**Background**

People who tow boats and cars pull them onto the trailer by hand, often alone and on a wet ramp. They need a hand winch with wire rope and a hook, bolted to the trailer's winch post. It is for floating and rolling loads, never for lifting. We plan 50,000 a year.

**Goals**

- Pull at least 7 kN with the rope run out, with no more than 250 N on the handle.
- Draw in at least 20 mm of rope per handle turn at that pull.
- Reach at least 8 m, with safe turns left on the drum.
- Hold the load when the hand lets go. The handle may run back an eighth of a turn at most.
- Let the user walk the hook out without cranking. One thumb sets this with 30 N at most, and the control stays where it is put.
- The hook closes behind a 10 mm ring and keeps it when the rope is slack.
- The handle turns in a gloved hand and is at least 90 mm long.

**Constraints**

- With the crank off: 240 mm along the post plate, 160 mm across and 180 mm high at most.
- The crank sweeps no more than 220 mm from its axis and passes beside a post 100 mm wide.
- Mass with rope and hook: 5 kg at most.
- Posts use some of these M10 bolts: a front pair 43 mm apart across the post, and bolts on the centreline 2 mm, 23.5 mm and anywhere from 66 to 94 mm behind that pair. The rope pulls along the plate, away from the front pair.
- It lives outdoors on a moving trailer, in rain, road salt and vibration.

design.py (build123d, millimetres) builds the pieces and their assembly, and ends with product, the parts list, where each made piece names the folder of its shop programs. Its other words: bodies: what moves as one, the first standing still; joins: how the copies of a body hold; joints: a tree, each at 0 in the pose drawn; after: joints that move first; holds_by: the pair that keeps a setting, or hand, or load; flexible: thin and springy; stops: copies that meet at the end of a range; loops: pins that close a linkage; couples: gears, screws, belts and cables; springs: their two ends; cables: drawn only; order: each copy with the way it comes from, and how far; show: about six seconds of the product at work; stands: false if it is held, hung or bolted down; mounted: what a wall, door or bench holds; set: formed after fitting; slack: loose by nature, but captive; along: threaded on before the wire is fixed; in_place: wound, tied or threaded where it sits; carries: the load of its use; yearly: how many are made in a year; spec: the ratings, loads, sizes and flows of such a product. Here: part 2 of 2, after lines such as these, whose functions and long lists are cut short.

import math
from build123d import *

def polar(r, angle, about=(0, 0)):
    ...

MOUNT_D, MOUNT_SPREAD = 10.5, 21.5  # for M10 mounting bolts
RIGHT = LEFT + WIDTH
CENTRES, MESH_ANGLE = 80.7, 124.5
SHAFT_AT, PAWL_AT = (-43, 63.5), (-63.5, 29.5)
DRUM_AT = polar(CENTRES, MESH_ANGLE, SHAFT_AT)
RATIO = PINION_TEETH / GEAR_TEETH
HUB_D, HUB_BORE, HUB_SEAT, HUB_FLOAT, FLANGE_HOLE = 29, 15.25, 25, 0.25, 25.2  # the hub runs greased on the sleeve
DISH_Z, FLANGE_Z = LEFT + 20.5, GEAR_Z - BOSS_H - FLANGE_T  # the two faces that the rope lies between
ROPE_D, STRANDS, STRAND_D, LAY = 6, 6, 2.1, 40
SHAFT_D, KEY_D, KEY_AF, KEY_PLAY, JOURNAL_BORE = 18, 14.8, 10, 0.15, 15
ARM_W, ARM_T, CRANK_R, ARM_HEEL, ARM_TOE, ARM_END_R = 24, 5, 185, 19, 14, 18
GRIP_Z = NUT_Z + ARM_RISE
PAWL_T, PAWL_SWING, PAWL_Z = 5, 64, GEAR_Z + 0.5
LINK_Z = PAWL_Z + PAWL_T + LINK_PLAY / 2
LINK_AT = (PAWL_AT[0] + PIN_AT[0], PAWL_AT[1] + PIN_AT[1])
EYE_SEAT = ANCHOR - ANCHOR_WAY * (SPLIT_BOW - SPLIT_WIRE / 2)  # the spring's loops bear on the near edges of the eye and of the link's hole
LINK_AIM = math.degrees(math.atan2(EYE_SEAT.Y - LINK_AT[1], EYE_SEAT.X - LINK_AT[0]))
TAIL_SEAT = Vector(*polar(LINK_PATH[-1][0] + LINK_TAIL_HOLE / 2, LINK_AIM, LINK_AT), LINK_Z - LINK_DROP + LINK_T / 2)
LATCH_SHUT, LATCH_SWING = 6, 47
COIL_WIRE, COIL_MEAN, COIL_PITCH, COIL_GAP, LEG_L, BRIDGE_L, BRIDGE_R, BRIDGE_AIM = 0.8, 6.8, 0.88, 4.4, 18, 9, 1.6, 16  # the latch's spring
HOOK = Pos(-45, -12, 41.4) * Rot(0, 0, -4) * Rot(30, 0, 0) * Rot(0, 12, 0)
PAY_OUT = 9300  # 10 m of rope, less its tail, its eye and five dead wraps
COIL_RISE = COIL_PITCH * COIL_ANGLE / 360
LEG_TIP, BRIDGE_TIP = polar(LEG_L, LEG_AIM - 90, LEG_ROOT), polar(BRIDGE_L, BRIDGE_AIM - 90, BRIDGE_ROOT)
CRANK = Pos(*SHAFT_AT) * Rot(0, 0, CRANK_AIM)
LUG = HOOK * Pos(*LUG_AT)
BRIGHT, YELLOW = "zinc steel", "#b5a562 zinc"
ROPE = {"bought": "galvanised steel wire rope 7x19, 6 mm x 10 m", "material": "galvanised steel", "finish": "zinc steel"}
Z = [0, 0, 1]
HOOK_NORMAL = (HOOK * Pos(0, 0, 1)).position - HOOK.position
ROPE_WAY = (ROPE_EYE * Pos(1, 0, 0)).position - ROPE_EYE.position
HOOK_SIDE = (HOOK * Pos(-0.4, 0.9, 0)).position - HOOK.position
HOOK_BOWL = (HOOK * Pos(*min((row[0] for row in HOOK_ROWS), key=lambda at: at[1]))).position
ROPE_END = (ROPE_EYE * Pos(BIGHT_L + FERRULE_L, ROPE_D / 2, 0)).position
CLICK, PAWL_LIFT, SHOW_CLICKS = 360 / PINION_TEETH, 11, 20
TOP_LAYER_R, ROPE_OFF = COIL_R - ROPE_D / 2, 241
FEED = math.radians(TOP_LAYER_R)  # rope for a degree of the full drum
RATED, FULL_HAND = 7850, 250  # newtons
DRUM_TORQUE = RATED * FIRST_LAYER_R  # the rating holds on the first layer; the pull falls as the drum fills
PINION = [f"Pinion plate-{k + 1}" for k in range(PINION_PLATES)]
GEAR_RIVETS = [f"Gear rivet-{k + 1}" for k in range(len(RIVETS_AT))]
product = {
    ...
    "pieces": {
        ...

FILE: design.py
        "Rope eye": {**ROPE, "grams": 20},
        "Ferrule": {"bought": "aluminium ferrule EN 13411-3 for 6 mm rope", "material": "aluminium", "finish": "aluminium", "grams": 9},
    },

    "bodies": {
        "frame": ["Frame-1"],
        "crank": ["Drive shaft-1", *PINION, "Journal sleeve-1", "Circlip-1", "Crank saddle-1", "Crank shim-1", "Crank arm-1", "Lock nut M10-1", "Grip spindle-1", "Spindle nut, thread lock-1"],
        "grip": ["Grip-1"],
        "drum": ["Drum hub-1", "Dished flange-1", "Gear flange-1", "Gear plate-1", "Gear plate-2", *GEAR_RIVETS, "Wire rope-1", "Clamp bolt-1", "Rope clamp-1", "Clamp nut, thread lock-1"],
        "pawl": ["Pawl-1", "Link pin-1"],
        "link": ["Spring link-1"],
        "hook": ["Hook-1", "Latch rivet-1", "Latch spring-1", "Rope eye-1", "Ferrule-1"],
        "latch": ["Latch-1"],
    },
    "joins": [
        ["Label-1", "Frame-1", "glue"],
        ["Bearing collar-1", "Frame-1", "weld"],  # projection welded by the ring under the foot, on an insulated pin through the wall
        ["Bearing collar-2", "Frame-1", "weld"],
        *[[f"Bush-{k}", seat, "press"] for k in (1, 2) for seat in ("Frame-1", f"Bearing collar-{k}")],
        ["Stop pin-1", "Frame-1", "weld"],  # stud welded with an angle head, which leaves no mark outside
        ["Circlip-1", "Drive shaft-1", "snap"],
        ["Dished flange-1", "Drum hub-1", "weld"],  # MIG fillets of 3 on the outer faces, not drawn
        ["Gear flange-1", "Drum hub-1", "weld"],
        ["Clamp bolt-1", "Dished flange-1", "weld"],  # stud welded
        *[[copy, "Gear plate-2", "stake"] for copy in GEAR_RIVETS],
        ["Wire rope-1", "Drum hub-1", "linked"],
        ["Link pin-1", "Pawl-1", "stake"],
        ["Latch rivet-1", "Hook-1", "stake"],  # set over the latch's ears and free in the lug
        ["Rope eye-1", "Hook-1", "linked"],
        ["Ferrule-1", "Rope eye-1", "crimp"],
    ],
    "joints": [
        # Only paying out needs the pawl thrown out; winding in runs with it clicking
        {"name": "crank", "type": "hinge", "on": "frame", "moves": "crank", "at": [*SHAFT_AT, RIGHT], "axis": Z, "range": [-PAY_OUT / FEED / RATIO, 0], "after": {"pawl": -PAWL_SWING}, "holds_by": ["Pawl-1", "Pinion plate-1"]},
        {"name": "grip", "type": "hinge", "on": "crank", "moves": "grip", "at": (CRANK * Pos(CRANK_R, 0, GRIP_Z)).position, "axis": Z},
        {"name": "drum", "type": "hinge", "on": "frame", "moves": "drum", "at": [*DRUM_AT, DISH_Z], "axis": Z},
        {"name": "pawl", "type": "hinge", "on": "frame", "moves": "pawl", "at": [*PAWL_AT, PAWL_Z], "axis": Z, "range": [-PAWL_SWING, 0]},
        {"name": "link", "type": "hinge", "on": "pawl", "moves": "link", "at": [*LINK_AT, LINK_Z], "axis": Z},
        {"name": "rope", "type": "slide", "slack": True, "on": "frame", "moves": "hook", "at": ROPE_END, "axis": [0, -1, 0], "range": [0, PAY_OUT]},
        {"name": "latch", "type": "hinge", "on": "hook", "moves": "latch", "at": LUG.position, "axis": HOOK_NORMAL, "range": [0, LATCH_SWING]},
    ],
    "stops": [
        {"joint": "pawl", "at": 0, "between": ["Pawl-1", "Pinion plate-1"]},
        {"joint": "pawl", "at": -PAWL_SWING, "between": ["Pawl-1", "Stop pin-1"]},
        {"joint": "latch", "at": 0, "between": ["Latch-1", "Hook-1"]},
        {"joint": "latch", "at": LATCH_SWING, "between": ["Latch-1", "Hook-1"]},
    ],
    "couples": [
        {"follows": "drum", "drive": "crank", "ratio": -RATIO, "between": ["Gear plate-2", "Pinion plate-2"]},
        {"follows": "rope", "drive": "drum", "ratio": FEED, "cable": True},  # the rope winds on the drum, at a radius that falls to FIRST_LAYER_R as it empties
    ],
    "loops": [{"between": ["link", "frame"], "type": "slot", "at": EYE_SEAT, "axis": Z, "along": [*polar(1, LINK_AIM), 0]}],
    "springs": [
        {"copy": "Pawl spring-1", "from": ["link", TAIL_SEAT], "to": ["frame", EYE_SEAT]},
        {"copy": "Latch spring-1", "from": ["hook", (LUG * Pos(*BRIDGE_TIP)).position], "to": ["latch", (LUG * Pos(*LEG_TIP, COIL_GAP / 2 + COIL_RISE)).position]},
    ],
    "cables": [{"d": ROPE_D, "finish": BRIGHT, "through": [
        ["drum", [*polar(HUB_D, ROPE_OFF - 50, DRUM_AT), ROPE_END.Z], [*polar(1, ROPE_OFF + 20), 0]],
        ["frame", [*polar(TOP_LAYER_R, ROPE_OFF, DRUM_AT), ROPE_END.Z], [*polar(1, ROPE_OFF + 90), 0]],
        ["frame", [*polar(SHAFT_D, 190, SHAFT_AT), ROPE_END.Z], [*polar(1, ROPE_OFF + 85), 0]],
        ["hook", ROPE_END, [*polar(1, ROPE_OFF + 65), 0]]]}],
    "order": [
        {"put": ["Frame-1"]},
        {"put": ["Bearing collar-1"], "from": Z, "travel": 15},
        {"put": ["Bearing collar-2"], "from": [0, 0, -1], "travel": 15},
        {"put": ["Stop pin-1"], "path": [[0, 0, -15], [-50, 0, 0]]},
        {"put": ["Bush-1"], "path": [[0, 0, -25], [-90, 0, 0]]},
        {"put": ["Bush-2"], "path": [[0, 0, 25], [-90, 0, 0]]},
        # The ring and the plates are threaded on the shaft's tip as it comes in through the left bush
        {"put": ["Circlip-1"], "from": [-1, 0, 0], "travel": 90},
        *[{"put": [plate], "from": [0, 1, 0], "travel": 110} for plate in reversed(PINION)],
        {"put": ["Drive shaft-1"], "from": [0, 0, -1], "travel": 130},
        {"put": ["Journal sleeve-1"], "from": Z, "travel": 35},
        {"group": "pawl", "steps": [
            {"put": ["Pawl-1"]},
            {"put": ["Spring link-1"], "from": Z, "travel": 15},
            {"put": ["Link pin-1"], "from": Z, "travel": 15},
            {"put": ["Pawl sleeve-1"], "from": [0, 0, -1], "travel": 20},
            {"put": ["Pawl spacer-1"], "from": Z, "travel": 15}]},
        {"put": ["@pawl"], "from": [0, -1, 0], "travel": 70},
        {"put": ["Washer-1"], "from": [0, 0, -1], "travel": 10},
        {"put": ["Pawl bolt-1"], "from": [0, 0, -1], "travel": 115},
        {"put": ["Split pin-1"], "in_place": "opened"},
        {"put": ["Pawl spring-1"], "from": [0, 0, -1], "travel": 15},
        {"group": "drum", "steps": [
            {"put": ["Drum hub-1"]},
            {"put": ["Dished flange-1"], "from": [0, 0, -1], "travel": 25},
            {"put": ["Clamp bolt-1"], "from": [0, 0, -1], "travel": 20},
            {"put": ["Gear flange-1"], "from": Z, "travel": 20},
            {"put": ["Gear plate-1"], "from": Z, "travel": 20},
            {"put": ["Gear plate-2"], "from": Z, "travel": 20},
            {"put": GEAR_RIVETS, "from": [0, 0, -1], "travel": 20},
            {"put": ["Wire rope-1"], "in_place": "wound"},  # the tail is clamped first, and the rope is wound on by the finished winch
            {"put": ["Rope clamp-1"], "from": [0, 0, -1], "travel": 20},
            {"put": ["Clamp nut, thread lock-1"], "from": [0, 0, -1], "travel": 15},
            {"put": ["Axle sleeve-1"], "from": Z, "travel": 95}]},
        {"put": ["@drum"], "from": [*polar(1, MESH_ANGLE), 0], "travel": 110},
        {"put": ["Axle bolt-1"], "from": Z, "travel": 115},
        {"put": ["Lock nut M10-2"], "from": [0, 0, -1], "travel": 20},
        {"put": ["Lock nut M6-1"], "from": Z, "travel": 15},  # the walls are tied only once the drum is in
        {"put": ["Label-1"], "from": Z, "travel": 10},
        {"put": ["Crank saddle-1"], "from": Z, "travel": 30},
        {"put": ["Crank shim-1"], "from": Z, "travel": 30},
        {"group": "crank", "steps": [
            {"put": ["Crank arm-1"]},
            {"put": ["Grip-1"], "from": Z, "travel": 10},
            {"put": ["Grip spindle-1"], "from": Z, "travel": 120},
            {"put": ["Spindle nut, thread lock-1"], "from": [0, 0, -1], "travel": 15}]},
        {"put": ["@crank"], "from": Z, "travel": 30},
        {"put": ["Lock nut M10-1"], "from": Z, "travel": 20},  # tightened to 35 N m
        {"group": "hook", "steps": [
            {"put": ["Hook-1"]},
            {"put": ["Latch spring-1"], "from": HOOK_SIDE, "travel": 20},
            {"put": ["Latch-1"], "from": HOOK_SIDE, "travel": 20},
            {"put": ["Latch rivet-1"], "from": HOOK_NORMAL, "travel": 25},
            {"put": ["Rope eye-1"], "in_place": "threaded"},
            {"put": ["Ferrule-1"], "from": ROPE_WAY, "travel": 30}]},  # threaded on before the eye is turned, slid over both legs and swaged
        {"put": ["@hook"], "from": [0, -1, 0], "travel": 70},
    ],
    "show": [
        {"move": {"pawl": -PAWL_SWING}, "seconds": 0.5},
        {"move": {"crank": -SHOW_CLICKS * CLICK}, "seconds": 1.3},
        {"move": {"latch": LATCH_SWING}, "seconds": 0.4},
        {"move": {"latch": 0}, "seconds": 0.3},
        {"move": {"pawl": 0}, "seconds": 0.5},
        *[{"move": {"crank": turn - k * CLICK, "pawl": pawl}, "seconds": seconds, "steady": True}
          for k in range(SHOW_CLICKS, 0, -1) for turn, pawl, seconds in ((14, -PAWL_LIFT, 0.07), (CLICK - 1, -PAWL_LIFT, 0.1), (CLICK, 0, 0.02))],
    ],
    # In use the rope leads straight off the drum toward +y, clear of the pawl sleeve, and M10 bolts with washers in the
    # three holes at the pawl end take the lift. The hook lies stowed, and is loaded along its own length
    "carries": [{"on": ["Drum hub-1"], "newtons": RATED, "way": [0, 1, 0]}],

    "spec": {
        "grams": 4800,
        "work": [{"drive": "crank", "by": "arm", "out": "drum", "travel": PAY_OUT / FEED, "newtons": DRUM_TORQUE},
                 {"drive": "crank", "by": "arm", "out": "rope", "travel": PAY_OUT, "newtons": DRUM_TORQUE / TOP_LAYER_R}],
        "loads": [{"joint": "drum", "newton_metres": DRUM_TORQUE / 1000}, {"on": "Drum hub-1", "newtons": RATED, "way": [0, 1, 0]},
                  {"on": "Hook-1", "newtons": RATED, "way": HOOK_BOWL - HOOK.position, "at": HOOK_BOWL}, {"joint": "crank", "newtons": FULL_HAND}],
        "mates": [["Frame-1", f"holes {2 * MOUNT_SPREAD:g}"]],
        "use": "vehicle, outdoor",
    },
    "stands": False,
    "mounted": ["Frame-1"],
}
